**Background**

Curtain wall contractors hang heavy panes from site cranes and must turn and tilt them on the hook. They need a battery vacuum glass lifter that hangs below the hook, grips the pane on one face and lets the crew bring it from a rack to the façade. The contractors run the lifters themselves and pay for their repairs.

**Goals**

- Lift 800 kg. For small panes, down to 1.0 × 0.9 m, lift 400 kg.
- Hold an upright pane with twice the force that its weight needs.
- Bring the pane from upright to flat. Turn it all the way round, with a lock at least every quarter turn, even when it is gripped 50 mm off centre.
- No power cut, single electrical fault, wrong button or single leak may drop the pane.
- Warn by light and by sound, at least 85 dB at 1 m, even with the main supply dead.
- Work an 8 h shift without charging.
- Let the contractor replace worn parts with hand tools.

**Constraints**

- Mass at most 120 kg, because many site cranes lift only 1 t.
- Gripping area within 2.3 × 1.9 m. Upright, nothing may stand more than 300 mm behind the glass, so that the lifter passes between scaffold and façade.
- It hangs from a 3.25 t dee shackle with a 19 mm pin and a 27 mm jaw.
- Outdoor use in rain and glass dust.
- Every lifter is proof loaded with 1,000 kg before delivery.
- 200 lifters a year, at a making cost of about €2,400 each.
- The maker is a general machinery firm that cuts, forms, machines, welds and coats metal. Foundries, forges, rubber and plastics moulders, heat treaters and electronics assemblers are within reach.

## Design

**What the pane asks for**

The rated pane weighs 800 × 9.81 = 7,848 N. Three cases size the lifter:

- Upright, the pane can slide, so friction carries it.
- Upright, its weight also tips it about the tilt axis.
- Gripped 50 mm off centre, it turns the frame with 7,848 × 0.05 = 390 N m.

**Decisions**

1. **Eight 300 mm pads.** The vacuum room of a pad is 276 mm wide, or 0.060 m². At -60 kPa it pulls 3.6 kN, and eight pull 28.7 kN. With an assumed friction of 0.55, that holds 15.8 kN upright, 2.0 times the load. Four such pads would hold only 7.9 kN. Four pads of about 415 mm would do, but a leaking pad that is shut off by its valve would then cost a quarter of the grip, not an eighth.

2. **An X of removable arms.** Four pads sit on short sockets at a 390 mm frame, and four on arms pinned into those sockets. With the arms off, the inner pads span 840 × 743 mm and carry 400 kg with the same factor of 2. A fixed frame would be lighter but could not take small panes. Lying flat, an outer pad bends the 40 × 40 × 4 mm spigot with 981 N × 607 mm = 595 N m, about 100 MPa. Upright, the spare pin hole in its bare length raises the stress to about 125 MPa.

3. **Tilting and turning by hand.** A tilt drive pushing on a 100 mm lever would need over 11 kN, a bigger battery and its own brake. Cost and mass decide against it. The pump has the only motor.

4. **A tilt axis that latches upright.** The pin lies 128 mm behind the glass, so the pane tips with 7,848 × 0.128 = 1,005 N m. Pane thickness and the lifter's own mass raise this to about 1,125 N m. A hardened bar drops behind a catch 95 mm above the pin and takes 11.8 kN. It lies 1 mm above its lever's pivot, so the load draws it shut. A friction brake would need adjusting. The 20 mm pin runs in dry composite bushes. The two 10 mm S355 cheeks carry an estimated 155 MPa at their waist, a factor of 2.3 on yield, to be confirmed by test. At 8 mm they would carry 155 × 10 / 8 = 194 MPa, a factor of about 1.8, and fall short where rules ask for twice the load without permanent set.

5. **A spindle that turns endlessly.** Two 32008 taper roller bearings carry the frame, with their load lines spread apart. The 35 mm spindle neck sees about 800 N m over 4,200 mm³, or 190 MPa. The nut's preload adds about 26 MPa, so the spindle is tempered 42CrMo4 with a 20 mm radius and a taper where a shoulder would be. Everything electrical turns with the frame, so no slip ring is needed.

6. **A plunger that locks every 45°.** It enters one of eight holes on a 100 mm radius, so 390 N m becomes 3.9 kN. Bending over 18.5 mm gives about 180 MPa in the 16 mm alloy steel plunger. A cam lever lifts it by 12 mm.

7. **A lift bar behind the glass.** Tall panes reach past the hook, so the eye must stay behind them, at 150 mm. The bar's back face is at 190 mm. Boxes and handrail end at about 170 mm and turn past it.

8. **Frame tubes as vacuum reserves.** The sealed top and bottom tubes hold 42 × 42 × 380 mm, about 0.67 l each. This saves two tanks and their brackets. Each serves its own circuit of four pads, spread crosswise.

9. **Valves that vent only when energised.** With the power off, the pads stay connected to the reserves behind check valves. Release and enable must be pressed together: one switches the valves' plus, the other their minus. A 9 V cell backs up the alarm.

**Process by family, at 200 a year**

- Frame, sockets, arms and lift bar: sawn S355 tube with laser-cut plate, MIG welded and powder coated. This needs jigs, but no dies or moulds. Bearing seats and index holes are finished after welding, so distortion does not reach them.
- Pad mounts: 1,600 a year pay for a gravity die. A356 castings with 2° of draft replace heavy milling from solid.
- Pads: silicone, press moulded onto laser-cut 6061 discs. The screw holes are blind, so they can't leak.
- Boxes, covers, trays and hoods: 1.5 mm DC01, laser cut and folded.
- Spindle, tilt pin, latch shafts, hub and nut: turned. The spindle's bearing seats and the latch shafts are ground.
- Catch, latch shafts and the index lever's heel: hardened, because they slide or bear under load.

**Bought parts**

Shackle, bearings, seal, bushes, pins, clips, knobs, pump, solenoid valves, filters, couplers, vacuum switches, buttons, sounder, pendant and two 12 V 9 Ah batteries are catalogue parts that the contractor can reorder.

**Hoses and leads**

Coiled 8 mm hoses follow the arms' two reaches. Self-sealing couplers let an arm come off without opening its circuit. Hoses and leads enter the boxes through sealing grommets, and the pendant's lead through a gland. The relay board sits in the lower box, and leads to the cover have service loops. Covers have sponge gaskets, and the boxes have drains.

**Order of assembly**

1. Weld frame, arms and lift bar. Finish the bores, leak-test the reserves and coat.
2. Fit circlip, rear bearing, spindle, shims and front bearing. Set 0.02 to 0.08 mm of end play, then add seal and spacer.
3. Equip the yoke with bushes, catch and plunger. Slide it on and tighten the spindle nut to 150 N m.
4. Fit manifolds, boxes, valves, pump, board and batteries.
5. Pin on the inner pads, the arms and the outer pads.
6. Fit the latch, pin the lift bar to the yoke and add the shackle.
7. Connect hoses and leads, set the vacuum switches, try the alarm with the batteries off, and proof load.

For service, a pad comes off with its hose coupler, one clip and one pin. Taking out its valve and six screws frees it from its mount.

**Check against the brief**

- 800 kg, and 400 kg on small panes: not shown yet. Grip, spigot, cheeks, spindle and plunger have their sums above, but latch bar, catch screws, lifting eye and welds still need theirs. The 1,000 kg proof load is to be tested.
- Twice the holding force: 2.0 at -60 kPa, with no spare. The friction of 0.55 is assumed and must be tested, above all on wet glass. Catalogues give wet surfaces 0.2 to 0.3, a factor of only 0.7 to 1.1. The larger pads called for below double it, but with one circuit leaking it is back there, so edge supports must carry the pane in rain, at every angle it is turned to, unless the pads' ribs prove 0.55 on wet glass.
- Upright to flat: the travel is met, but nothing locks the pane flat. Let go, it settles near 70°. Holding a rated pane flat takes 7,848 × 0.048 = 377 N m by hand. The latch opens only once its load is eased off: up to 1,125 N m, or 750 N at 1.5 m from the pin. No damper slows the tilt, so the crew must lead the pane throughout. A hand-cranked, self-locking screw between lift bar and yoke, sized for 1,125 N m, must take over moving and holding it.
- Turning and locking: the lock is met, every 45°, with 390 N m on the plunger. Once it is lifted, the crew must hold that moment by hand, 390 / 0.355 = 1,100 N at the handrail's side, and nothing brakes the pane. A self-locking hand gear between yoke and frame must take this over. The loose pendant lead stands out as far as the lift bar and must be led past it by hand. Keeping hands out of that gap is missed: the frame needs a holder for pendant and lead. Both must stay within the boxes' 170 mm at every angle, so the holder's place and the lead's path have to be worked out.
- Power cut, single electrical fault, wrong button: to be tested. The circuit's layout covers them, but how long the reserves hold a pane is not yet known.
- Single leak: missed at both ratings. One circuit alone holds 7.9 kN against 7.85 kN with eight pads, and 3.95 kN against 3.92 kN with four, so the pane must be set down as soon as the alarm sounds. Only a pane of up to 400 kg on all eight pads, or up to 200 kg on four, keeps a factor of 2. Pads of about 415 mm must replace all eight: one circuit then holds 15.8 kN, just twice the load if the friction of 0.55 proves true. Pressed in by their 7 mm of play, they stand 32 + 7 = 39 mm high, so the hoses, battery leads and boxes behind them, which begin 26 to 37 mm from the glass, must make room. The inner four span 955 × 858 mm, which leaves the smallest pane (900 - 858) / 2 = 21 mm a side. Gripped 50 mm off centre it wouldn't seal, so small panes need centring stops. The model that follows has none of the changes named in this list, and all of them hold up its release.
- Alarm: 95 dB by rating and a red lamp, with their own 9 V cell. Loudness and brightness on that cell are to be tested.
- 8 h shift: controls at their 1.4 A limit use 11.2 of 18 Ah, which leaves over 2 h of pumping at 3 A. To be tested. The 1 A charging socket needs at least 18 h for a full charge. Daily shifts leave 16 h, so a stronger socket must replace it.
- Hand-tool repair: met for pads, hoses, valves and batteries. How pullers and drifts get out the pressed-in bearings, seal and tilt bushes has to be worked out. A worn catch takes longer, because its screws come out only once the yoke is off the spindle.
- Mass: about 105 kg estimated, to be weighed. With the changes the limit is missed: a pad and its disc weigh about 2.5 kg, so eight larger ones of the same thickness, with 91% more area, add 8 × 2.5 × 0.91 = 18 kg, before tilt screw, turning gear, centring stops and any edge supports. Discs and frame must be lightened until all of it stays within 120 kg.
- Gripping area: met, 2,030 × 1,673 mm, or 2,145 × 1,788 mm with the larger pads.
- Depth: met square to the glass, 250 mm of 300 mm, or about 275 mm with the latch open. With the lean described below, the top of a 2 m pane stands 1,000 × sin 11° = 190 mm ahead of its middle, and pane and lifter together take about 450 mm, so the passage between scaffold and façade isn't shown: the buyer must name the gap.
- Shackle: met. The 20 mm eye fits the 27 mm jaw.
- Rain and dust: to be tested.
- Cost: not costed. Material, bought parts and hours must be added up against €2,400 before release. Hand tilting, frame tubes as reserves, sawn and laser-cut steelwork and catalogue parts serve it.

One more point is open. With the eye behind the glass, a latched rated pane hangs about 11° out of plumb. Hanging plumb would put the hook over the glass, in the way of tall panes: can the buyer work with the lean? The answer isn't in. If it is no, panes that end below the hook need a second eye over the glass, and tall ones another way to be brought plumb.

design.py (build123d, millimetres) builds the pieces and their assembly, and ends with product, the parts list, where each made piece names the folder of its shop programs. Its other words: bodies: what moves as one, the first standing still; joins: how the copies of a body hold; joints: a tree, each at 0 in the pose drawn; stops: copies that meet at the end of a range; followers: pushed along until they touch; springs: their two ends; cables: drawn only; order: each copy with the way it comes from, and how far; show: about six seconds of the product at work; stands: false if it is held, hung or bolted down; mounted: what a wall, door or bench holds; bends: pressed aside as the other moves; carries: the load of its use; yearly: how many are made in a year; spec: the ratings, loads, sizes and flows of such a product; drives: what moves each axis; tools: tool points with their payload. Part 1 of 5:

FILE: design.py
"""Battery vacuum lifter for curtain wall glass: eight pads, 800 kg, tilted and turned by hand."""
import math

from build123d import *

# Sizes are given as (x, up, out): to the right, above the rotation axis, and away from the glass.
# Side profiles are given as (out, up).
HUB_HEIGHT = 1320  # hung high enough to turn all round

# Frame
FRAME = 390
TUBE, TUBE_WALL, TUBE_R = 50, 4, 6
TUBE_OUT = 90  # middle of rails, sockets and arms
FRAME_BACK, FRAME_FRONT = TUBE_OUT - TUBE / 2, TUBE_OUT + TUBE / 2
RAIL_AT = (FRAME - TUBE) / 2
WINDOW = FRAME - 2 * TUBE
TANK_END = 5  # top and bottom rail are closed, and are the two vacuum reserves
TANK_LENGTH = FRAME - 2 * TANK_END
DECK, DECK_T, DECK_CORNER = WINDOW, 10, 8
INDEX_R, INDEX_HOLES, INDEX_HOLE = 100, 8, 16.5
G14, G14_PITCH, G14_DRILL = 13.16, 1.337, 11.8  # G1/4 port, ISO 228
G18, G18_PITCH, G18_DRILL = 9.73, 0.907, 8.8  # G1/8 port, ISO 228
TANK_PORTS = (-36, -12)  # to the grip valve, and from the check valve
TANK_BOSS_D, TANK_BOSS_LENGTH, TANK_BOSS_HOLE = 17.8, 10, 18  # welded in flush, so that the ports' threads are long enough
BOX_STUD_X, BOX_CLAMP, BOX_CLAMP_T, BOX_CLAMP_HOLE = 100, (42, 44), 4, 6.6  # the clamp plates reach to the boxes' side walls
VENT = 4

# Sockets and arms, measured along the arm from the frame's side
ARM_ANGLE, ARM_ROOT_UP = 38, 163
ARM_WALL = 4.5  # of sockets and arms
SOCKET_END, ARM_END = 243, 920
INNER_PAD, ARM_PIN, OUTER_PAD = 95, 200, 850
ARM_STEP = ARM_PIN - INNER_PAD  # the arm is drawn out by one hole
ARM_WELD_ROOM = 5  # for the 4 mm fillet round the spigot, when the arm is set in by one hole
ARM_START = SOCKET_END + ARM_STEP + ARM_WELD_ROOM
SPIGOT, SPIGOT_WALL, SPIGOT_R = 40, 4, 5
SPIGOT_PLAY = (TUBE - SPIGOT) / 2 - ARM_WALL  # a side; for welding, the arm is clamped against one side of its spigot
SPIGOT_START, SPIGOT_END = 125, 440
PIN_HOLE = 12.3

# Handrail
HANDRAIL_D, HANDRAIL_WALL, HANDRAIL_R, HANDRAIL_OUT = 25, 2, 60, 150
HANDRAIL_X, HANDRAIL_BOTTOM, HANDRAIL_TIP_X = 355, -377, 226
HANDRAIL_SHOULDER, HANDRAIL_HIP = 170, -195  # the sides run between these; all slants are 45 degrees
HANDRAIL_PATH = [(HANDRAIL_TIP_X, HANDRAIL_SHOULDER + HANDRAIL_X - HANDRAIL_TIP_X), (HANDRAIL_X, HANDRAIL_SHOULDER), (HANDRAIL_X, HANDRAIL_HIP),
                 (HANDRAIL_X + HANDRAIL_BOTTOM - HANDRAIL_HIP, HANDRAIL_BOTTOM)]
HANDRAIL_CAP_T = 2
POST_D, POST_LENGTH = 22, HANDRAIL_OUT - HANDRAIL_D / 2 - FRAME_FRONT
PEG_D, PEG_LENGTH, PEG_UPS, PEG_LOW_X = 14, 14, (116, -148), 217

# Hub and spindle
BEARING_BORE, BEARING_OD, BEARING_WIDTH = 40, 68, 19  # taper roller bearing 32008
SEAL_BORE, SEAL_OD, SEAL_WIDTH = 50, 72, 8
HUB_D, HUB_SPIGOT, HUB_BACK, HUB_FRONT = 90, 84, 14, FRAME_BACK + DECK_T
HUB_HOLE = HUB_SPIGOT + 0.4
CONE_SEAT, SLIDING_SEAT, CUP_SEAT = BEARING_BORE + 0.02, BEARING_BORE - 0.02, BEARING_OD - 0.03  # m5, g6 and N7: the front cone slides, so that shims can be tried
REAR_SEAT, FRONT_SEAT, CIRCLIP_GROOVE = 44.5, 47, (71, 2.65)  # the cups stand back to back against a circlip DIN 472
GROOVE_BACK = (REAR_SEAT + FRONT_SEAT - CIRCLIP_GROOVE[1]) / 2
SPINDLE_HEAD_D, SPINDLE_HEAD_T, SPINDLE_NECK, BEARING_SHIM_D = 50, 6, 35, 50
NECK_ROOT, NECK_BLEND, NECK_TAPER = 84, 20, 20  # no shoulder: the neck runs out in a radius and a taper, inside the spacer ring
SPINDLE_KEY, SPINDLE_KEY_DEPTH, SPINDLE_KEY_PILOT = 14, 12, (14.5, 16)  # a hexagon key holds the head while the nut is tightened to 150 N m
SPINDLE_THREAD, SPINDLE_PITCH, SPINDLE_END = 30, 1.5, 178
SPINDLE_RELIEF_D, SPINDLE_RELIEF = 27.6, 4
NUT_D, NUT_LENGTH, NUT_LOCK_ANGLE, NUT_SPANNER_ANGLES, NUT_SPANNER_HOLE = 48, 24, -115, (35, 215), (6, 4)
NUT_LOCK_HOLES = 3  # the nut ends at any angle: the lock screw goes into the hole nearest the yoke's centre line, where the cheeks pass its head
NUT_LOCK_ANGLES = [NUT_LOCK_ANGLE + 360 * k / NUT_LOCK_HOLES for k in range(NUT_LOCK_HOLES)]
LOCK_PAD, LOCK_SCREW_LENGTH = (4.8, 2), 8  # brass, between the lock screw and the spindle's thread

# Yoke, catch and rotation latch
YOKE_W, YOKE_BACK, YOKE_FRONT, YOKE_R = 45, 90, 150, 2
YOKE_BOTTOM, YOKE_TOP = -130, 133
TILT = (128, 48)
TILT_PIN_D, BUSH_SEAT, BUSH_FLANGE_T, SHIM_T = 20, 23, 1.5, 0.5  # H7, for wrapped bushes ISO 3547, which are pressed in
TILT_HEAD_D, TILT_HEAD_T, TILT_HEAD_RIM, TILT_HEAD_FLATS, TILT_THREAD, TILT_THREAD_LENGTH = 30, 10, 3, 24, 16, 26
CATCH_T, CATCH_BOTTOM, CATCH_TOP, CATCH_LAND, CATCH_RAMP = 18, 80, 152, 4, 60
CATCH_SCREW_X, CATCH_SCREW_UP, CATCH_SCREW_SINK, CATCH_SCREW_HOLES = 11.5, 104, 11, (11, 17)  # M10
LUG_T, LUG_OUT, LUG_UP = 10, (104, 146), (-8, 20)
PLUNGER_D, PLUNGER_STEM, PLUNGER_TIP, PLUNGER_SHOULDER, PLUNGER_END, PLUNGER_POINT = 16, 10, 66, 110, 164, (4.2, 5)
PLUNGER_TRAVEL, PLUNGER_POCKET_D, PLUNGER_POCKET_END, PLUNGER_STEM_HOLE = 12.1, 14, 143, 10.2
CAM_HEEL, CAM_R, CAM_TOE, CAM_REST = (-25, -5), 6, 9, 18  # from the lever's pin, down the yoke and out; at rest the stem stands 18 degrees off the yoke
CAM_WIDTH, CAM_SLOT, CAM_END, CAM_PIN, CAM_PIN_HOLE = 24, 10.4, 28, 5, 5.1
CAM_GROOVE_W, CAM_GROOVE_DEPTH, CAM_GROOVE_TOP, CAM_GROOVE_R = CAM_WIDTH + 0.3, 3, -62, 6  # keeps the lever pointing down the yoke
CAM_LOW = CAM_R - CAM_HEEL[1]
CAM_PIVOT = YOKE_FRONT - CAM_GROOVE_DEPTH + CAM_LOW
STEM_D, STEM_THREAD, STEM_TIP_LENGTH, STEM_RELIEF = 12, 10, 16, 2  # threads are relieved to their core beside each shoulder
INDEX_STEM, INDEX_STEM_FOOT, LATCH_STEM, LATCH_STEM_FOOT, LATCH_STEM_HOLE = 23, 14, 45, 7, 10.1

# Lift bar and tilt latch
BAR_W, BAR_D, BAR_WALL, BAR_R = 50, 60, 4, 6
BAR_FRONT, BAR_TOP, KNEE_UP, KNEE_ANGLE = 250, 682, 150, 30
BAR_OUT, BAR_BACK, HEAD_UP = BAR_FRONT - BAR_D / 2, BAR_FRONT - BAR_D, BAR_TOP - BAR_D / 2
BAR_START = KNEE_UP - BAR_D / 2 * math.tan(math.radians(KNEE_ANGLE))
HEAD_END, CAP_T, KNEE_CAP = 140, 4, (48, 64)
EYE_D, EYE_OUT, EYE_FOOT, EYE_CENTRE = 20, 150, 628, 729
EYE_R = (BAR_W + EYE_D) / 2
CHEEK_T, CHEEK_R, CHEEK_TOP, CHEEK_WAIST = 10, 25, 228, 162
CHEEK_WAIST_R = 40  # behind the latch's levers, where the whole tilt moment bends the cheeks
CHEEK_X = BAR_W / 2 + CHEEK_T
UPRIGHT_STOP_T, UPRIGHT_PLAY = 10, 1.5  # the play outlasts the welding's scatter, and lets the latch bar drop behind the catch
UPRIGHT_STOP = [(BAR_BACK, 136), (YOKE_FRONT + CATCH_T + UPRIGHT_PLAY, 114), (YOKE_FRONT + CATCH_T + UPRIGHT_PLAY, 102), (176, 102), (BAR_BACK, 116)]
LATCH_HOLE, LATCH_SHAFT_D, LATCH_SHAFT_X, LATCH_THREAD, LATCH_END = 16, 15.94, CHEEK_X + 1, 12, 24
LATCH_PIVOT, LATCH_BAR, LATCH_KNOB, LATCH_SWING = (206, 142), (YOKE_FRONT - LATCH_SHAFT_D / 2, 143), (231, 222), 20  # the bar lies above its pivot, so the load draws the latch shut
LEVER_T, LEVER_W, LEVER_TOP, LEVER_HOLE = 8, 32, 238, 12.1
SPRING_FOOT, SPRING_TOP, SPRING_X = (240, 140), (236, 323), -55.5
THUMB_LENGTH, THUMB_W, THUMB_ANGLE, LATCH_STOP_HOLE = 44, 16, 84, 8  # meets the stop screw when the latch is open

# Pads
PAD_D, PAD_TOP, PAD_SKIN, PAD_FLOAT = 300, 32, 6, 7
DISC_D, DISC_T = 200, 20
DISC_TAP, DISC_DRILL = 15, 17
PAD_RIBS, PAD_RIB_W, PAD_CHANNEL, LIP_PROUD = (26, 78, 102), 10, 6, 2  # the lip seals first, and is pressed back until the ribs bear
SCREEN_D, SCREEN_T, SCREEN_SEAT = 18, 1, 17.5  # the rubber grips the screen
MOUNT_D, MOUNT_BASE, MOUNT_RIM, MOUNT_RIM_T, MOUNT_DRAFT, MOUNT_FILLET = 180, 39, 45, 4.5, 2, 2.5
SCREW_CIRCLE, SCREW_ANGLES, PAD_SCREW_HOLE = 75, (45, 90, 135, 225, 270, 315), 9
EAR_IN, EAR_OUT, EAR_FOOT, EAR_TOP = 25.5, 36, 85, 106
GUSSET_X, GUSSET_T, GUSSET_TOE, GUSSET_TOP = 27, 7, 66, 82
VALVE_Y, VALVE_HOLE, VALVE_OUTLET, VALVE_REACH = -54, 22, 24, 48
PAD_SPRING_X, PAD_PEG_D, PAD_PEG_H = 52, 14.5, 10
EAR_SLOT = 12.4

# Coil springs: wire, outside, active coils, free length
PAD_SPRING = (1.8, 20, 3.5, 34)
PLUNGER_SPRING = (1.2, 13.2, 7, 47)
LATCH_SPRING = (1.5, 12, 70, 128)
PAD_SPRING_FITTED = FRAME_BACK - MOUNT_BASE
PLUNGER_SPRING_FITTED = PLUNGER_POCKET_END - PLUNGER_SHOULDER
LATCH_SPRING_FITTED = math.dist(SPRING_FOOT, SPRING_TOP) - 6

# Sheet metal. Inside the pump box and the control box, sizes are (x, from the frame, from the box's back).
SHEET, SHEET_R, CORNER_GAP = 1.5, 1.5, 0.2  # the corners of boxes and trays are welded after folding, and so are the reliefs in the rims, under the gaskets; those at the back stay open and drain them; all are drawn open
SETBACK = SHEET + SHEET_R
EDGE_BREAK = 0.3  # brushed by hand on the cut edges of boxes, covers, hoods and arms, before they are coated; the boxes' corner welds are dressed with them
BOX_W, BOX_H, BOX_D, BOX_BACK, BOX_SLANT, BOX_LIP = 248, 161, 129.5, 35, 45.5, 18
COVER_SCREW_X, COVER_SCREW_YS, CLINCH_HOLE = 114, (11, 106), 5.4
BOX_VENT = (118, 51)
GASKET_W, GASKET_T, GASKET_GAP, DRIP_EDGE = 6, 2, 1.4, 3.5  # sponge tape under each cover, squeezed by 30 %
COVER_Z = BOX_D + GASKET_GAP
DRAIN = (0, 10, 4)  # in the lowest wall of each box
PLATE, PLATE_T, PLATE_R, PLATE_Y, RIVET_INSET, RIVET_HOLE = (98, 68), 1, 3, sum(COVER_SCREW_YS) / 2, 5, 2.5
RIVETS = [(sx * (PLATE[0] / 2 - RIVET_INSET), PLATE_Y + sy * (PLATE[1] / 2 - RIVET_INSET)) for sx in (-1, 1) for sy in (-1, 1)]
SLANT_LENGTH = BOX_SLANT * math.sqrt(2)
BUTTON_XS, BUTTON_HOLE, DISPLAY_X, DISPLAY_HOLE, METER_X, METER_HOLE = (-23, 26, 75), 19.2, -73, 31, -106, (11, 27)
GROMMET_Z, GROMMET_HOLE, WIRE_GROMMET_HOLE, SMALL_GROMMET_HOLE = 19, 14, 10, 8
VALVE_X, GAUGE_X, TRUNK_X, PUMP_WIRE_X, VALVE_WIRE_X, SWITCH_WIRE_X, BATTERY_WIRE_X = -70, -48, 40, 60, 76, 92, 108  # the ways through each box's floor
HOSE_D, GAUGE_HOSE_D, POWER_D, SIGNAL_D, CORE_D, LEAD_D = 8, 4, 5, 4, 2.4, 6
CORE_PITCH = CORE_D + 0.1
FLOOR_GROMMETS = {  # each seals on one line: its hole, and its places as (box, x), where box 1 holds the pump and -1 the controls
    "Grommet": (GROMMET_HOLE, [(side, x) for side in (1, -1) for x in (VALVE_X, TRUNK_X)]),
    "Wire grommet": (WIRE_GROMMET_HOLE, [(side, x) for side in (1, -1) for x in (GAUGE_X, VALVE_WIRE_X, SWITCH_WIRE_X)]),
    "Pump lead grommet": (WIRE_GROMMET_HOLE, [(side, PUMP_WIRE_X) for side in (1, -1)]),
    "Twin grommet": (WIRE_GROMMET_HOLE, [(-1, x) for x in (BATTERY_WIRE_X, -BATTERY_WIRE_X)])}
SOLENOID_Y, SOLENOID_SCREW = 76, 10
PUMP_X, PUMP_Y, PUMP_FEET = 73, 110, [(x, y) for x in (-80, 10) for y in (-38, 38)]
SIDE_DISPLAY, BREAKER_AT, ENABLE_AT, LAMP_AT, GLAND_AT = (40, 98), (30, 100), (62, 100), (88, 100), (40, 25)  # in the side walls
SOUNDER_AT, SOUNDER_THREAD, CHARGE_AT, CELL_AT, CELL_SCREW_X = (-100, 28), 28, (-58, 22), (-56, 62), 18  # on the control box's underside
BOARD, BOARD_AT, BOARD_T, BOARD_HOLE_INSET, STANDOFF = (130, 80), (39, 112), 1.6, 4.5, 10
BOARD_HOLES = [(sx * (BOARD[0] / 2 - BOARD_HOLE_INSET), sy * (BOARD[1] / 2 - BOARD_HOLE_INSET)) for sx in (-1, 1) for sy in (-1, 1)]
PLUG_ROW = 33
BOARD_PLUGS = {name: (x, side * PLUG_ROW) for side, row in (
    (-1, {"pendant": -49, "right battery": -36, "switch A": -23, "valve A": -10, "pump": 1, "left battery": 12, "breaker": 23, "enable": 35, "lamp": 47}),
    (1, {"release": -50, "grip": -37, "power": -22, "switch B": -6, "meter": 6, "valve B": 17, "sounder": 28, "charger": 39, "cell": 50})) for name, x in row.items()}
TRAY_W, TRAY_H, TRAY_D, TRAY_BACK, TRAY_LIP = 115.5, 172, 75.5, 85, 38
HOOD_SCREW_Y, HOOD_SCREW_Z, TRAY_GROMMET = 62, 28, (108, 52)
HOOD_FLANGE, FLANGE_SCREW_X = 35, 18
LEFT_FLANGE, LEFT_FLANGE_SCREW, RIGHT_FLANGE, RIGHT_FLANGE_SCREW = 224, 101, TRAY_H, 70
BATTERY, STRAP_W, STRAP_T = (94, 151, 65), 25, 1.5  # 12 V 9 Ah block
BATTERY_X = SETBACK + BATTERY[0] / 2
STRAP_SLOT = (STRAP_W + 2, 2.5)

# Manifolds, behind the deck
MANIFOLD, MANIFOLD_UP, MANIFOLD_PORT_X, MANIFOLD_SCREW_Y, PORT_TAP = (188, 35, 22), 127, 60, 12, 9

LOW = (Align.CENTER, Align.CENTER, Align.MIN)
HIGH = (Align.CENTER, Align.CENTER, Align.MAX)


def polar(centre, radius, angle):
    return centre[0] + radius * math.cos(math.radians(angle)), centre[1] + radius * math.sin(math.radians(angle))


def tangent_angle(centre, point, reach, side):
    """Direction from centre of the normal to a line that runs through point and passes centre at the distance reach."""
    return math.degrees(math.atan2(point[1] - centre[1], point[0] - centre[0]) + side * math.acos(reach / math.dist(centre, point)))


CHEEK_FRONT_NORMAL = tangent_angle(TILT, (BAR_FRONT, KNEE_UP), CHEEK_R, -1)
CHEEK_BACK_NORMAL = tangent_angle(TILT, LATCH_BAR, CHEEK_R + LATCH_SHAFT_D / 2, 1)  # the latch bar rests on this edge
LATCH_STOP = polar(polar(LATCH_PIVOT, THUMB_LENGTH - 4, THUMB_ANGLE - LATCH_SWING), THUMB_W / 2 + 5, THUMB_ANGLE - LATCH_SWING - 90)


def tube_section(width, height, wall, radius):
    with BuildSketch() as section:
        RectangleRounded(width, height, radius)
        RectangleRounded(width - 2 * wall, height - 2 * wall, radius - wall, mode=Mode.SUBTRACT)
    return section.sketch


def rounded_outline(*corners):
    """A polygon of (x, y) or (x, y, corner radius)."""
    with BuildSketch() as outline:
        Polygon(*[corner[:2] for corner in corners], align=None)
        for corner in corners:
            if len(corner) == 3:
                fillet(outline.vertices().sort_by_distance(corner[:2])[0], corner[2])
    face = outline.sketch.face()
    return face if face.normal_at().Z > 0 else -face


def bent_section(*points):
    """The section of a folded sheet along the corners of its middle plane."""
    points = [Vector(*p) for p in points]
    ways = [(b - a).normalized() for a, b in zip(points, points[1:])]
    left, right = [], []
    for k, point in enumerate(points):
        before, after = ways[max(k - 1, 0)], ways[min(k, len(ways) - 1)]
        shift = Vector(0, 0, 1).cross(before + after) * (SHEET / 2 / (1 + before.dot(after)))
        turn = before.cross(after).Z
        radii = ((), ()) if abs(turn) < 1e-6 else ((SHEET_R,), (SETBACK,)) if turn > 0 else ((SETBACK,), (SHEET_R,))
        left.append(((point + shift).X, (point + shift).Y, *radii[0]))
        right.append(((point - shift).X, (point - shift).Y, *radii[1]))
    return rounded_outline(*right, *left[::-1])


def brushed(section, covered=lambda edge: False, **extent):
    """A wall or folded strip of sheet, with the square edges along its two faces broken; those that no hand meets stay square."""
    with BuildPart() as sheet:
        extrude(section, **extent)
        faces = sheet.faces()
        normals = [(edge, [face.normal_at(edge @ 0.5) for face in faces if edge in face.edges()]) for edge in sheet.edges() if not covered(edge)]
        chamfer([edge for edge, (first, second) in normals if abs(first.dot(second)) < 0.01 and abs(edge.length - SHEET) > 0.01], EDGE_BREAK)
    return sheet.part


def turned(profile):
    """A round piece from its (diameter, z) or (diameter, z, radius) corners."""
    with BuildPart() as piece:
        with BuildSketch(Plane.XZ):
            add(rounded_outline(*[(d / 2, *rest) for d, *rest in profile]))
        revolve(axis=Axis.Z)
    return piece.part


def drill(at, along, d, depth, point=False):
    """The room that a drill takes, for subtracting."""
    tip = d / 2 / math.tan(math.radians(59)) if point else 0
    return Plane(at, z_dir=along).location * turned([(0, 0), (d, 0), (d, depth), (0, depth + tip)])


# ---- Frame

def make_deck():
    with BuildPart() as deck:
        with BuildSketch():
            Rectangle(DECK, DECK)
            chamfer(vertices(), DECK_CORNER)
            Circle(HUB_HOLE / 2, mode=Mode.SUBTRACT)
        extrude(amount=DECK_T)
        with PolarLocations(INDEX_R, INDEX_HOLES):
            Hole(INDEX_HOLE / 2)
        with Locations((0, MANIFOLD_UP), (0, -MANIFOLD_UP)), GridLocations(0, 2 * MANIFOLD_SCREW_Y, 1, 2):
            Hole(5 / 2)  # M5, for the manifolds
    return deck.part


HUB_OUTSIDE = [(HUB_SPIGOT - 2, HUB_FRONT), (HUB_SPIGOT, HUB_FRONT - 1), (HUB_SPIGOT, FRAME_BACK), (HUB_D, FRAME_BACK)]
SEAL_FLOOR = HUB_FRONT - SEAL_WIDTH


def make_hub():
    with BuildPart() as hub:
        add(turned([*HUB_OUTSIDE, (HUB_D, HUB_BACK + 1), (HUB_D - 2, HUB_BACK), (CUP_SEAT + 1, HUB_BACK), (CUP_SEAT, HUB_BACK + 0.5), (CUP_SEAT, SEAL_FLOOR - 0.5), (CUP_SEAT + 1, SEAL_FLOOR),
                    (SEAL_OD, SEAL_FLOOR), (SEAL_OD, HUB_FRONT - 0.5), (SEAL_OD + 1, HUB_FRONT)]))
        with Locations((0, 0, GROOVE_BACK)):
            Cylinder(CIRCLIP_GROOVE[0] / 2, CIRCLIP_GROOVE[1], align=LOW, mode=Mode.SUBTRACT)
    return hub.part


def make_tank_rail():
    with BuildPart() as rail:
        extrude(Plane.YZ * tube_section(TUBE, TUBE, TUBE_WALL, TUBE_R), amount=TANK_LENGTH / 2, both=True)
        for x in TANK_PORTS:
            add(drill((x, TUBE / 2, 0), (0, -1, 0), TANK_BOSS_HOLE, TUBE_WALL), mode=Mode.SUBTRACT)
    return rail.part


TANK_BOSS_OUTSIDE = [(TANK_BOSS_D - 1, 0), (TANK_BOSS_D, -0.5), (TANK_BOSS_D, -TANK_BOSS_LENGTH)]


def make_tank_boss():
    return turned([(G14, 0), *TANK_BOSS_OUTSIDE, (G14, -TANK_BOSS_LENGTH)])


def make_tank_end():
    with BuildPart() as end:
        with BuildSketch():
            RectangleRounded(TUBE, TUBE, TUBE_R)
        extrude(amount=TANK_END)
    return end.part


def side_rail_holes(flange_screw):
    """Place, direction and thread of the hood's screws: the rail runs along x, its +y side carries the battery tray."""
    return [((x, TUBE / 2 - FLANGE_SCREW_X, TUBE / 2), (0, 0, -1), 4) for x in (-flange_screw, 0, flange_screw)]


def side_rail(flange_screw):
    with BuildPart() as rail:
        extrude(Plane.YZ * tube_section(TUBE, TUBE, TUBE_WALL, TUBE_R), amount=WINDOW / 2, both=True)
        for at, along, thread in side_rail_holes(flange_screw):
            add(drill(at, along, thread, TUBE_WALL), mode=Mode.SUBTRACT)
    return rail.part


def make_left_rail():
    return side_rail(LEFT_FLANGE_SCREW)


def make_right_rail():
    return side_rail(RIGHT_FLANGE_SCREW)


def pinned_tube(section, start, end, holes):
    with BuildPart() as tube:
        extrude(Plane.YZ.offset(start) * section, amount=end - start, dir=(1, 0, 0))
        with Locations(*[Location((x, 0, 0), (90, 0, 0)) for x in holes]):
            Hole(PIN_HOLE / 2, TUBE)
    return tube.part


def make_socket():
    with BuildPart() as socket:
        add(pinned_tube(tube_section(TUBE, TUBE, ARM_WALL, TUBE_R), -TUBE, SOCKET_END, (INNER_PAD, ARM_PIN)))
        split(bisect_by=Plane((0, 0, 0), z_dir=(*polar((0, 0), 1, -ARM_ANGLE), 0)))
    return socket.part


def make_arm():
    with BuildPart() as arm:
        add(pinned_tube(tube_section(TUBE, TUBE, ARM_WALL, TUBE_R), ARM_START, ARM_END, (OUTER_PAD,)))
        chamfer([edge for end in arm.faces().filter_by(Axis.X) for edge in end.outer_wire().edges()], EDGE_BREAK)
    return arm.part


def make_spigot():
    return pinned_tube(tube_section(SPIGOT, SPIGOT, SPIGOT_WALL, SPIGOT_R), SPIGOT_START, SPIGOT_END, (ARM_PIN, ARM_PIN + ARM_STEP))


def make_handrail():
    with BuildPart() as rail:
        with BuildLine() as path:
            FilletPolyline(*HANDRAIL_PATH, *[(-x, y) for x, y in HANDRAIL_PATH[::-1]], radius=HANDRAIL_R)
        with BuildSketch(Plane((*HANDRAIL_PATH[0], 0), z_dir=(1, -1, 0))):
            Circle(HANDRAIL_D / 2)
            Circle(HANDRAIL_D / 2 - HANDRAIL_WALL, mode=Mode.SUBTRACT)
        sweep(path=path.wire())
        add(drill((0, HANDRAIL_BOTTOM, -HANDRAIL_D / 2), (0, 0, 1), VENT, HANDRAIL_D / 2), mode=Mode.SUBTRACT)  # weld vent
    return rail.part


def round_bar(d, length):
    with BuildPart() as bar:
        Cylinder(d / 2, length, align=LOW)
    return bar.part


def make_handrail_cap():
    return round_bar(HANDRAIL_D, HANDRAIL_CAP_T)


def make_handrail_post():
    return round_bar(POST_D, POST_LENGTH)


def make_hose_peg():
    return round_bar(PEG_D, PEG_LENGTH)


# ---- Rotation joint

SPINDLE_SEAT = REAR_SEAT - BEARING_WIDTH
SPINDLE_BACK, NECK_D = SPINDLE_SEAT - SPINDLE_HEAD_T, SPINDLE_NECK - 0.03
TAPER_END = NECK_ROOT - (SLIDING_SEAT - NECK_D) / 2 / math.tan(math.radians(NECK_TAPER))
SPINDLE_SHANK = [(SPINDLE_THREAD - 3, SPINDLE_END), (SPINDLE_THREAD, SPINDLE_END - 1.5), (SPINDLE_THREAD, YOKE_FRONT - 2), (NECK_D - 2, YOKE_FRONT - 2), (NECK_D, YOKE_FRONT - 3), (NECK_D, NECK_ROOT, NECK_BLEND)]


def make_spindle():
    with BuildPart() as spindle:
        add(turned([(0, SPINDLE_END), *SPINDLE_SHANK, (SLIDING_SEAT, TAPER_END), (SLIDING_SEAT, REAR_SEAT), (CONE_SEAT, REAR_SEAT), (CONE_SEAT, SPINDLE_SEAT),
                    (SPINDLE_HEAD_D, SPINDLE_SEAT), (SPINDLE_HEAD_D, SPINDLE_BACK), (0, SPINDLE_BACK)]))
        with BuildSketch(Plane.XY.offset(YOKE_FRONT - 2)):  # thread relief
            Circle(SPINDLE_NECK / 2)
            Circle(SPINDLE_RELIEF_D / 2, mode=Mode.SUBTRACT)
        extrude(amount=SPINDLE_RELIEF, mode=Mode.SUBTRACT)
        add(drill((0, 0, SPINDLE_BACK), (0, 0, 1), *SPINDLE_KEY_PILOT, point=True), mode=Mode.SUBTRACT)
        with BuildSketch(Plane.XY.offset(SPINDLE_BACK)):
            RegularPolygon(SPINDLE_KEY / 2, 6, major_radius=False)
        extrude(amount=SPINDLE_KEY_DEPTH, mode=Mode.SUBTRACT)
    return spindle.part


def make_bearing_shim():
    """The nut clamps yoke, spacer, both cones and this pack against the spindle's head. The pack is made up by measuring, for 0.02 to 0.08 of end play; its force bypasses the rollers."""
    return ring(BEARING_BORE + 0.1, BEARING_SHIM_D, FRONT_SEAT - REAR_SEAT)


SPACER_LENGTH, SPACER_BORE = YOKE_BACK - FRONT_SEAT - BEARING_WIDTH, BEARING_BORE + 0.1
SPACER_OUTSIDE = [(SEAL_BORE - 1.5, 0), (SEAL_BORE, 2), (SEAL_BORE, SPACER_LENGTH)]
SPACER_INSIDE = [(SPACER_BORE + 1, 0), (SPACER_BORE, 0.5), (SPACER_BORE, SPACER_LENGTH)]


def make_spacer_ring():
    """Stands between the front cone and the yoke; the lip seal runs on it."""
    return turned(SPACER_OUTSIDE + SPACER_INSIDE[::-1])


NUT_OUTSIDE = [(NUT_D - 5, NUT_LENGTH), (NUT_D, NUT_LENGTH - 2.5), (NUT_D, 0)]


def make_spindle_nut():
    with BuildPart() as nut:
        add(turned([*NUT_OUTSIDE, (SPINDLE_THREAD, 0), (SPINDLE_THREAD, NUT_LENGTH)]))
        with Locations(*[Rot(0, 0, angle) for angle in NUT_LOCK_ANGLES]):
            add(drill((NUT_D / 2, 0, NUT_LENGTH / 2), (-1, 0, 0), 6, NUT_D / 2), mode=Mode.SUBTRACT)  # M6 lock screw
        with Locations(*[Rot(0, 0, angle) for angle in NUT_SPANNER_ANGLES]):
            add(drill((NUT_D / 2, 0, NUT_LENGTH / 2), (-1, 0, 0), *NUT_SPANNER_HOLE, point=True), mode=Mode.SUBTRACT)  # for a pin spanner
    return nut.part


def make_yoke():
    with BuildPart() as yoke:
        with BuildSketch(Plane.XZ.offset(-YOKE_TOP)), Locations((0, (YOKE_BACK + YOKE_FRONT) / 2)):
            RectangleRounded(YOKE_W, YOKE_FRONT - YOKE_BACK, YOKE_R)
        extrude(amount=YOKE_TOP - YOKE_BOTTOM)
        add(turned([(0, YOKE_BACK), (SPINDLE_NECK + 2, YOKE_BACK), (SPINDLE_NECK, YOKE_BACK + 1), (SPINDLE_NECK, YOKE_FRONT), (0, YOKE_FRONT)]), mode=Mode.SUBTRACT)
        with Locations(Location((0, TILT[1], TILT[0]), (0, 90, 0))):
            half = YOKE_W / 2
            add(turned([(0, -half), (BUSH_SEAT + 1, -half), (BUSH_SEAT, 0.5 - half), (BUSH_SEAT, half - 0.5), (BUSH_SEAT + 1, half), (0, half)]), mode=Mode.SUBTRACT)
        with Locations((0, -INDEX_R, YOKE_BACK)):  # the plunger's guide, stop and spring seat
            Cylinder(PLUNGER_D / 2, PLUNGER_SHOULDER + PLUNGER_TRAVEL - YOKE_BACK, align=LOW, mode=Mode.SUBTRACT)
            Cylinder(PLUNGER_POCKET_D / 2, PLUNGER_POCKET_END - YOKE_BACK, align=LOW, mode=Mode.SUBTRACT)
            Hole(PLUNGER_STEM_HOLE / 2)
        with BuildSketch(Plane.XY.offset(YOKE_FRONT)):  # the index lever's groove
            half = CAM_GROOVE_W / 2
            add(rounded_outline((-half, YOKE_BOTTOM), (half, YOKE_BOTTOM), (half, CAM_GROOVE_TOP, CAM_GROOVE_R), (-half, CAM_GROOVE_TOP, CAM_GROOVE_R)))
        extrude(amount=-CAM_GROOVE_DEPTH, mode=Mode.SUBTRACT)
        with Locations((0, CATCH_SCREW_UP, YOKE_BACK)), GridLocations(2 * CATCH_SCREW_X, 0, 2, 1):
            Cylinder(CATCH_SCREW_HOLES[1] / 2, CATCH_SCREW_SINK, align=LOW, mode=Mode.SUBTRACT)
            Hole(CATCH_SCREW_HOLES[0] / 2)
    return yoke.part


def make_flat_stop():
    """The cheek's lower edge lands on the slope when the frame lies flat. No latch holds it there: let go, a rated pane settles near 70 degrees."""
    normal = CHEEK_FRONT_NORMAL - 90
    touch, slope = polar(TILT, CHEEK_R, normal), math.tan(math.radians(normal + 90))
    with BuildPart() as lug:
        extrude(rounded_outline((LUG_OUT[0], LUG_UP[0], 2), (LUG_OUT[1], LUG_UP[0], 2), (LUG_OUT[1], touch[1] + slope * (LUG_OUT[1] - touch[0])),
                                (touch[0] + (LUG_UP[1] - touch[1]) / slope, LUG_UP[1]), (LUG_OUT[0], LUG_UP[1], 2)), amount=LUG_T)
    return lug.part


CATCH_POINT = CATCH_TOP + CATCH_LAND * math.tan(math.radians(CATCH_RAMP))


def make_catch():
    with BuildPart() as catch:
        with BuildSketch(Plane.YZ):
            Polygon((CATCH_BOTTOM, 0), (CATCH_TOP, 0), (CATCH_TOP, CATCH_LAND), (CATCH_POINT - CATCH_T * math.tan(math.radians(CATCH_RAMP)), CATCH_T), (CATCH_BOTTOM, CATCH_T), align=None)
        extrude(amount=YOKE_W / 2, both=True)
        with Locations((0, CATCH_SCREW_UP)), GridLocations(2 * CATCH_SCREW_X, 0, 2, 1):
            Hole(10 / 2)  # M10
    return catch.part


PLUNGER_PROFILE = [(PLUNGER_POINT[0], PLUNGER_END), (PLUNGER_STEM, PLUNGER_END - PLUNGER_POINT[1]), (PLUNGER_STEM, PLUNGER_SHOULDER), (PLUNGER_D - 0.06, PLUNGER_SHOULDER),
                   (PLUNGER_D - 0.06, PLUNGER_TIP + 2), (PLUNGER_D - 2.5, PLUNGER_TIP)]


def make_index_plunger():
    with BuildPart() as plunger:
        add(turned([(0, PLUNGER_END), *PLUNGER_PROFILE, (0, PLUNGER_TIP)]))
        with Locations(Location((0, 0, CAM_PIVOT), (0, 90, 0))):
            Hole(CAM_PIN_HOLE / 2)
    return plunger.part


CAM_STEM_SEAT, CAM_STEM_WAY = (*polar((0, 0), CAM_END, CAM_REST), 0), (*polar((0, 0), -1, CAM_REST), 0)


def cam_outline():
    """The index lever from the side, about its pin: a flat to rest on, and a long heel that lifts the plunger. Fully lifted, the heel is still 19 mm off centre and 23 mm under the pin,
    so the spring throws the lever back against a friction of up to 0.7."""
    back = polar(CAM_HEEL, CAM_R, 90 + CAM_REST)
    half = back[1] * math.cos(math.radians(CAM_REST)) - back[0] * math.sin(math.radians(CAM_REST))
    with BuildSketch() as outline:
        with BuildLine():
            Polyline((CAM_HEEL[0], -CAM_LOW), (CAM_TOE, -CAM_LOW), polar(CAM_STEM_SEAT, half, CAM_REST - 90), polar(CAM_STEM_SEAT, half, CAM_REST + 90), back)
            CenterArc(CAM_HEEL, CAM_R, 90 + CAM_REST, 180 - CAM_REST)
        make_face()
    return outline.sketch


def make_index_lever():
    with BuildPart() as lever:
        extrude(cam_outline(), amount=CAM_WIDTH / 2, both=True)
        Hole(CAM_PIN / 2)
        with BuildSketch(Plane.XZ):  # the slot's round end lies against the plunger: pushed inward, the lever can't rock on its toe
            SlotCenterPoint((CAM_HEEL[0], 0), (0, 0), CAM_SLOT)
        extrude(amount=CAM_END, both=True, mode=Mode.SUBTRACT)
        add(drill(CAM_STEM_SEAT, CAM_STEM_WAY, STEM_THREAD, CAM_END), mode=Mode.SUBTRACT)  # M10
    return lever.part


def threaded_end(d, length):
    """Corners of a threaded end, from its tip to its shoulder at z = 0."""
    return [(d * 0.8, length), (d, length - d * 0.1), (d, 0)]


def double_stud(d, length, foot, tip):
    """A plain body from z = 0 to length, with a threaded end (diameter, length) below and above."""
    return turned([(0, length + tip[1]), *[(a, length + z) for a, z in threaded_end(*tip)], (d, length), (d, 0), *[(a, -z) for a, z in threaded_end(*foot)[::-1]], (0, -foot[1])])


def knob_stem(length, foot, reliefs):
    with BuildPart() as stem:
        add(double_stud(STEM_D, length, (STEM_THREAD, foot), (STEM_THREAD, STEM_TIP_LENGTH)))
        for z in reliefs:
            with BuildSketch(Plane.XY.offset(z)):
                Circle(STEM_D / 2)
                Circle(STEM_THREAD / 2 - 1, mode=Mode.SUBTRACT)
            extrude(amount=STEM_RELIEF, mode=Mode.SUBTRACT)
    return stem.part


def make_index_stem():
    """Screwed into the index lever with thread locker."""
    return knob_stem(INDEX_STEM, INDEX_STEM_FOOT, (-STEM_RELIEF, INDEX_STEM))


def make_latch_stem():
    """Its foot is plain, and plug welded in the latch lever."""
    return knob_stem(LATCH_STEM, LATCH_STEM_FOOT, (LATCH_STEM,))


# ---- Lift bar and tilt joint

def make_lift_bar():
    """Runs along z; +y is toward the glass."""
    with BuildPart() as bar:
        extrude(Plane.XY.offset(BAR_START - BAR_D) * tube_section(BAR_W, BAR_D, BAR_WALL, BAR_R), amount=BAR_TOP)
        split(bisect_by=Plane((0, 0, BAR_START), z_dir=(0, *polar((0, 0), 1, 90 - KNEE_ANGLE))))
        split(bisect_by=Plane((0, 0, HEAD_UP), z_dir=(0, -1, -1)))
        with Locations(Location((0, BAR_OUT - LATCH_PIVOT[0], LATCH_PIVOT[1]), (0, 90, 0))):
            Hole((LATCH_HOLE + 1) / 2)
        add(drill((-BAR_W / 2, BAR_OUT - SPRING_TOP[0], SPRING_TOP[1]), (1, 0, 0), 6, BAR_WALL), mode=Mode.SUBTRACT)  # M6, for the latch spring
        add(drill((-BAR_W / 2, BAR_OUT - LATCH_STOP[0], LATCH_STOP[1]), (1, 0, 0), LATCH_STOP_HOLE, BAR_WALL), mode=Mode.SUBTRACT)  # clears the stop screw's tip
    return bar.part


def make_bar_head():
    with BuildPart() as head:
        extrude(Plane.XY.offset(-BAR_D) * tube_section(BAR_W, BAR_D, BAR_WALL, BAR_R), amount=BAR_D + BAR_OUT - HEAD_END)
        split(bisect_by=Plane((0, 0, 0), z_dir=(0, -1, 1)))
    return head.part


def make_head_cap():
    with BuildPart() as cap:
        with BuildSketch():
            RectangleRounded(BAR_W - 2, BAR_D - 2, BAR_R - 1)
        extrude(amount=CAP_T)
    return cap.part


def make_knee_cap():
    with BuildPart() as cap:
        with BuildSketch():
            RectangleRounded(*KNEE_CAP, BAR_R - 2)
        extrude(amount=CAP_T)
    return cap.part


def make_lifting_eye():
    with BuildPart() as eye:
        with BuildLine() as path:
            Line((EYE_R, EYE_FOOT), (EYE_R, EYE_CENTRE))
            CenterArc((0, EYE_CENTRE), EYE_R, 0, 180)
            Line((-EYE_R, EYE_CENTRE), (-EYE_R, EYE_FOOT))
        with BuildSketch(Plane((EYE_R, EYE_FOOT, 0), z_dir=(0, 1, 0))):
            Circle(EYE_D / 2)
        sweep(path=path.wire())
    return eye.part


def cheek_outline():
    front, back = polar(TILT, CHEEK_R, CHEEK_FRONT_NORMAL), polar(TILT, CHEEK_R, CHEEK_BACK_NORMAL)
    shoulder = polar(back, 100, CHEEK_BACK_NORMAL - 90)
    with BuildSketch() as outline:
        add(rounded_outline(front, (BAR_FRONT, KNEE_UP, 10), (BAR_FRONT, CHEEK_TOP, 6), (BAR_BACK, CHEEK_TOP, 6), (BAR_BACK, CHEEK_WAIST, CHEEK_WAIST_R), (*shoulder, 10), back))
        with Locations(TILT):
            Circle(CHEEK_R)
    return outline.sketch


def make_right_cheek():
    with BuildPart() as cheek:
        extrude(cheek_outline(), amount=CHEEK_T)
        with Locations(TILT):
            Hole(TILT_PIN_D / 2)
        with Locations(LATCH_PIVOT):
            Hole(LATCH_HOLE / 2)
    return cheek.part


def make_left_cheek():
    with BuildPart() as cheek:
        add(make_right_cheek())
        with Locations(LATCH_STOP):
            Hole(6 / 2)  # M6, for the latch's stop screw
    return cheek.part


def make_upright_stop():
    with BuildPart() as stop:
        extrude(rounded_outline(*UPRIGHT_STOP), amount=UPRIGHT_STOP_T)
    return stop.part


TILT_GRIP = 2 * CHEEK_X  # the nut tightens on the shoulder
TILT_PIN_PROFILE = [*[(d, TILT_GRIP + z) for d, z in threaded_end(TILT_THREAD, TILT_THREAD_LENGTH)], (TILT_PIN_D - 1.2, TILT_GRIP), (TILT_PIN_D - 0.04, TILT_GRIP - 1.5),
                    (TILT_PIN_D - 0.04, 0), (TILT_HEAD_D, 0), (TILT_HEAD_D, -TILT_HEAD_T)]
TILT_RELIEF, TILT_LAND = (13, 3.15), 1.5  # the land before the relief centres the washer on the shoulder


def make_tilt_pin():
    with BuildPart() as pin:
        add(turned([(0, TILT_GRIP + TILT_THREAD_LENGTH), *TILT_PIN_PROFILE, (0, -TILT_HEAD_T)]))
        with BuildSketch(Plane.XY.offset(TILT_GRIP + TILT_LAND)):
            Circle(TILT_PIN_D / 2)
            Circle(TILT_RELIEF[0] / 2, mode=Mode.SUBTRACT)
        extrude(amount=TILT_RELIEF[1], mode=Mode.SUBTRACT)
        with Locations((0, 0, -TILT_HEAD_RIM)), GridLocations(0, TILT_HEAD_FLATS + TILT_HEAD_D, 1, 2):  # spanner flats
            Box(TILT_HEAD_D, TILT_HEAD_D, TILT_HEAD_T, align=HIGH, mode=Mode.SUBTRACT)
    return pin.part


def latch_lever_outline():
    half = LEVER_W / 2
    front, back, end = LATCH_KNOB[0] + half, LATCH_KNOB[0] - half, LATCH_BAR[0] - half
    low, high = LATCH_BAR[1] - half, LATCH_BAR[1] + half
    return rounded_outline((front, low, 36), (front, LEVER_TOP, 10), (back, LEVER_TOP, 10), (back, high, 24), (end, high, 15), (end, low, 15))


def make_latch_lever():
    with BuildPart() as lever:
        extrude(latch_lever_outline(), amount=LEVER_T)
        with Locations(LATCH_PIVOT, LATCH_BAR):
            Hole(LEVER_HOLE / 2)
        with Locations(LATCH_KNOB):
            Hole(LATCH_STEM_HOLE / 2)
    return lever.part


def spring_lever_outline():
    half = LEVER_W / 2
    low, high, end, tail = LATCH_BAR[1] - half, LATCH_BAR[1] + half, LATCH_BAR[0] - half, SPRING_FOOT[0] + 10
    tip = polar(LATCH_PIVOT, THUMB_LENGTH + THUMB_W / 2, THUMB_ANGLE)
    sides = [polar(tip, THUMB_W / 2, THUMB_ANGLE + turn) for turn in (-90, 90)]
    roots = [(x - (y - high) / math.tan(math.radians(THUMB_ANGLE)), high, 4) for x, y in sides]
    return rounded_outline((tail, low, 10), (tail, high, 22), roots[0], (*sides[0], 7), (*sides[1], 7), roots[1], (end, high, 15), (end, low, 15))


def make_spring_lever():
    with BuildPart() as lever:
        extrude(spring_lever_outline(), amount=LEVER_T)
        with Locations(LATCH_PIVOT, LATCH_BAR):
            Hole(LEVER_HOLE / 2)
        with Locations(SPRING_FOOT):
            Hole(6 / 2)  # M6
    return lever.part


def make_latch_shaft():
    """One is the latch's pivot, the other the bar that lies behind the catch."""
    return double_stud(LATCH_SHAFT_D, 2 * LATCH_SHAFT_X, (LATCH_THREAD, LATCH_END), (LATCH_THREAD, LATCH_END))


def coil_spring(sizes, fitted):
    wire, outside = sizes[:2]
    with BuildPart() as spring:
        with BuildSketch():
            Circle(outside / 2)
            Circle(outside / 2 - wire, mode=Mode.SUBTRACT)
        extrude(amount=fitted)
    return spring.part


def make_latch_spring():
    return coil_spring(LATCH_SPRING, LATCH_SPRING_FITTED)


def make_plunger_spring():
    return coil_spring(PLUNGER_SPRING, PLUNGER_SPRING_FITTED)


def make_pad_spring():
    return coil_spring(PAD_SPRING, PAD_SPRING_FITTED)


# ---- Pads: z is the height over the glass, the arm runs along x

PAD_SCREWS = [polar((0, 0), SCREW_CIRCLE, angle) for angle in SCREW_ANGLES]


def pad_envelope():
    """The pad's outside, filled: beaded lip, skirt and shoulder."""
    rim = PAD_D / 2
    with BuildPart() as envelope:
        with BuildSketch(Plane.XZ):
            add(rounded_outline((0, 0), (rim, 0), (rim - 0.5, 6, 3), (rim - 7, 7, 3), (rim - 10, 6, 3), (DISC_D / 2 + 13, 17, 14), (DISC_D / 2 + 7, PAD_TOP, 7), (0, PAD_TOP)))
        revolve(axis=Axis.Z)
    return envelope.part


def pad_chamber():
    """The vacuum room under the pad, between the ribs that grip the glass"""
    with BuildPart() as chamber:
        add(turned([(0, 0), (PAD_D - 24, 0), (DISC_D + 32, PAD_SKIN), (0, PAD_SKIN)]))
        for r in PAD_RIBS:
            add(turned([(2 * r - PAD_RIB_W, LIP_PROUD), (2 * r + PAD_RIB_W, LIP_PROUD), (2 * r + PAD_RIB_W + 3, PAD_SKIN), (2 * r - PAD_RIB_W - 3, PAD_SKIN)]), mode=Mode.SUBTRACT)
        with Locations(Rot(0, 0, 45), Rot(0, 0, -45)):
            Box(DISC_D + 24, PAD_CHANNEL, PAD_SKIN, align=LOW)
    return chamber.part


def make_pad():
    with BuildPart() as pad:
        add(pad_envelope())
        add(pad_chamber(), mode=Mode.SUBTRACT)
        with Locations((0, VALVE_Y)):
            Cylinder(SCREEN_SEAT / 2, PAD_TOP - DISC_T, align=LOW, mode=Mode.SUBTRACT)
        with Locations((0, 0, PAD_TOP)):
            Cylinder(DISC_D / 2, DISC_T, align=HIGH, mode=Mode.SUBTRACT)
    return pad.part


def make_pad_disc():
    with BuildPart() as disc:
        Cylinder(DISC_D / 2, DISC_T, align=LOW)
        with Locations(*PAD_SCREWS):  # M8, blind so that they can't leak
            add(drill((0, 0, DISC_T), (0, 0, -1), 8, DISC_TAP), mode=Mode.SUBTRACT)
            add(drill((0, 0, DISC_T), (0, 0, -1), 6.8, DISC_DRILL, point=True), mode=Mode.SUBTRACT)
        with Locations((0, VALVE_Y, DISC_T)):
            Cylinder(G14 / 2, PORT_TAP + 3, align=HIGH, mode=Mode.SUBTRACT)
            Hole(G14_DRILL / 2)
    return disc.part


def rib_section(left, right):
    """A wall that stands on the mount's base, with draft and root fillets."""
    lean, toe = (EAR_TOP + 1 - MOUNT_BASE) * math.tan(math.radians(MOUNT_DRAFT)), 2 * MOUNT_FILLET
    return rounded_outline((left - toe, MOUNT_BASE - 1), (right + toe, MOUNT_BASE - 1), (right + toe, MOUNT_BASE), (right, MOUNT_BASE, MOUNT_FILLET), (right - lean, EAR_TOP + 1),
                           (left + lean, EAR_TOP + 1), (left, MOUNT_BASE, MOUNT_FILLET), (left - toe, MOUNT_BASE))

def pad_mount_casting(underside=PAD_TOP):
    """A round base with a rim, two arched ears that straddle the tube, their gussets, and two spring pegs."""
    lean, rim = math.tan(math.radians(MOUNT_DRAFT)), MOUNT_D / 2
    with BuildPart() as ears:
        with BuildSketch(Plane.XZ):
            with BuildLine():
                ThreePointArc((-EAR_FOOT, MOUNT_BASE), (0, EAR_TOP), (EAR_FOOT, MOUNT_BASE))
                Line((EAR_FOOT, MOUNT_BASE), (-EAR_FOOT, MOUNT_BASE))
            make_face()
        extrude(amount=rim, both=True)
        with BuildSketch(Plane.YZ):
            add(rib_section(EAR_IN, EAR_OUT))
        extrude(amount=rim, both=True, mode=Mode.INTERSECT)
    with BuildPart() as gusset:
        with BuildSketch(Plane.YZ):
            Polygon((EAR_OUT - 5, MOUNT_BASE), (GUSSET_TOE, MOUNT_BASE), (EAR_OUT - 5, GUSSET_TOP + 4), align=None)
        extrude(amount=GUSSET_T, both=True)
        with BuildSketch(Plane.XZ):
            add(rib_section(-GUSSET_T / 2, GUSSET_T / 2))
        extrude(amount=rim, both=True, mode=Mode.INTERSECT)
    with BuildPart() as mount:
        inside = MOUNT_D - 2 * MOUNT_RIM_T
        add(turned([(inside - 10, MOUNT_BASE), (inside - 10, MOUNT_BASE - 1), (MOUNT_D + 2, MOUNT_BASE - 1), (MOUNT_D + 2, MOUNT_RIM), (inside, MOUNT_RIM, 1), (inside - 1, MOUNT_BASE, 2)]))
        Box(2 * MOUNT_D, 2 * EAR_OUT - 8, 2 * EAR_TOP, mode=Mode.SUBTRACT)  # the rim is open between the ears
        with Locations((0, 0, underside)):
            Cylinder(rim + 1, MOUNT_BASE - underside, align=LOW)
        with Locations(Rot(0, 0, 0), Rot(0, 0, 180)):
            add(ears.part)
            with GridLocations(2 * GUSSET_X, 0, 2, 1):
                add(gusset.part)
        with Locations((0, 0, MOUNT_BASE)), GridLocations(2 * PAD_SPRING_X, 0, 2, 1):
            Cone(PAD_PEG_D / 2, PAD_PEG_D / 2 - 1, PAD_PEG_H, align=LOW)
        add(turned([(0, underside), (MOUNT_D + 2 * (PAD_TOP - underside) * lean, underside), (MOUNT_D - 2 * (EAR_TOP + 1 - PAD_TOP) * lean, EAR_TOP + 1), (0, EAR_TOP + 1)]), mode=Mode.INTERSECT)
    return mount.part


def make_pad_mount():
    with BuildPart() as mount:
        add(pad_mount_casting())
        with Locations(*[(x, y, PAD_TOP) for x, y in PAD_SCREWS]):
            Hole(PAD_SCREW_HOLE / 2, MOUNT_RIM - PAD_TOP)
        with Locations((0, VALVE_Y, PAD_TOP)):
            Hole(VALVE_HOLE / 2, MOUNT_RIM - PAD_TOP)
        with BuildSketch(Plane.XZ):  # the pin's slots let the pad float
            SlotCenterPoint((0, TUBE_OUT - PAD_FLOAT / 2), (0, TUBE_OUT), EAR_SLOT)
        extrude(amount=EAR_OUT + 1, both=True, mode=Mode.SUBTRACT)
    return mount.part


# ---- Boxes. The control box hangs under the frame, turned half round, so its x runs the other way.

def box_holes(control):
    """Round holes in each wall, as (u, v, d): back (x, y), floor and outer wall (x, z), left and right (y, z). The floor is set on its rail with sealant round the ports and studs."""
    floor = [(x, GROMMET_Z, hole) for hole, ways in FLOOR_GROMMETS.values() for side, x in ways if control == (side < 0)]
    floor += [(x, TUBE_OUT - BOX_BACK, 22) for x in TANK_PORTS] + [(x, TUBE_OUT - BOX_BACK, 9) for x in (-BOX_STUD_X, BOX_STUD_X)]
    back = [(VALVE_X + s * SOLENOID_SCREW, SOLENOID_Y + s * SOLENOID_SCREW, 4.5) for s in (-1, 1)]
    vent = [(*BOX_VENT, SMALL_GROMMET_HOLE)]
    if not control:
        return {"floor": floor + [DRAIN], "outer": [], "back": back + [(PUMP_X + x, PUMP_Y + y, 4.5) for x, y in PUMP_FEET], "left": vent, "right": vent}
    back = [(x, 2 * SOLENOID_Y - y, d) for x, y, d in back] + [(BOARD_AT[0] + x, BOARD_AT[1] + y, 4.2) for x, y in BOARD_HOLES]
    outer = [DRAIN, (*SOUNDER_AT, SOUNDER_THREAD + 0.3), (*CHARGE_AT, 12.2), *[(CELL_AT[0] + s * CELL_SCREW_X, CELL_AT[1], 3.4) for s in (-1, 1)]]
    return {**{wall: [(-x, v, d) for x, v, d in holes] for wall, holes in (("floor", floor), ("outer", outer), ("back", back))},
            "right": vent + [(*BREAKER_AT, 11.2), (*ENABLE_AT, BUTTON_HOLE), (*LAMP_AT, 12.2)], "left": vent + [(*GLAND_AT, 16.2)]}


BOX_SIDE = [(SHEET + CORNER_GAP, SETBACK), (BOX_H - SHEET - CORNER_GAP, SETBACK), (BOX_H - SHEET - CORNER_GAP, BOX_D - BOX_SLANT + SHEET + CORNER_GAP),
            (BOX_H - BOX_SLANT + SETBACK, BOX_D - SETBACK), (SHEET + CORNER_GAP, BOX_D - SETBACK)]
BOX_LIP_END = BOX_H - BOX_SLANT - 1.5


def in_fold_or_seam(edge):
    """A wall's foot, and the edges along the end walls' inner faces, where the corners are welded."""
    middle = edge.center()
    return middle.Z < SETBACK + CORNER_GAP or abs(min(middle.Y, BOX_H - middle.Y) - SHEET) < 2 * CORNER_GAP
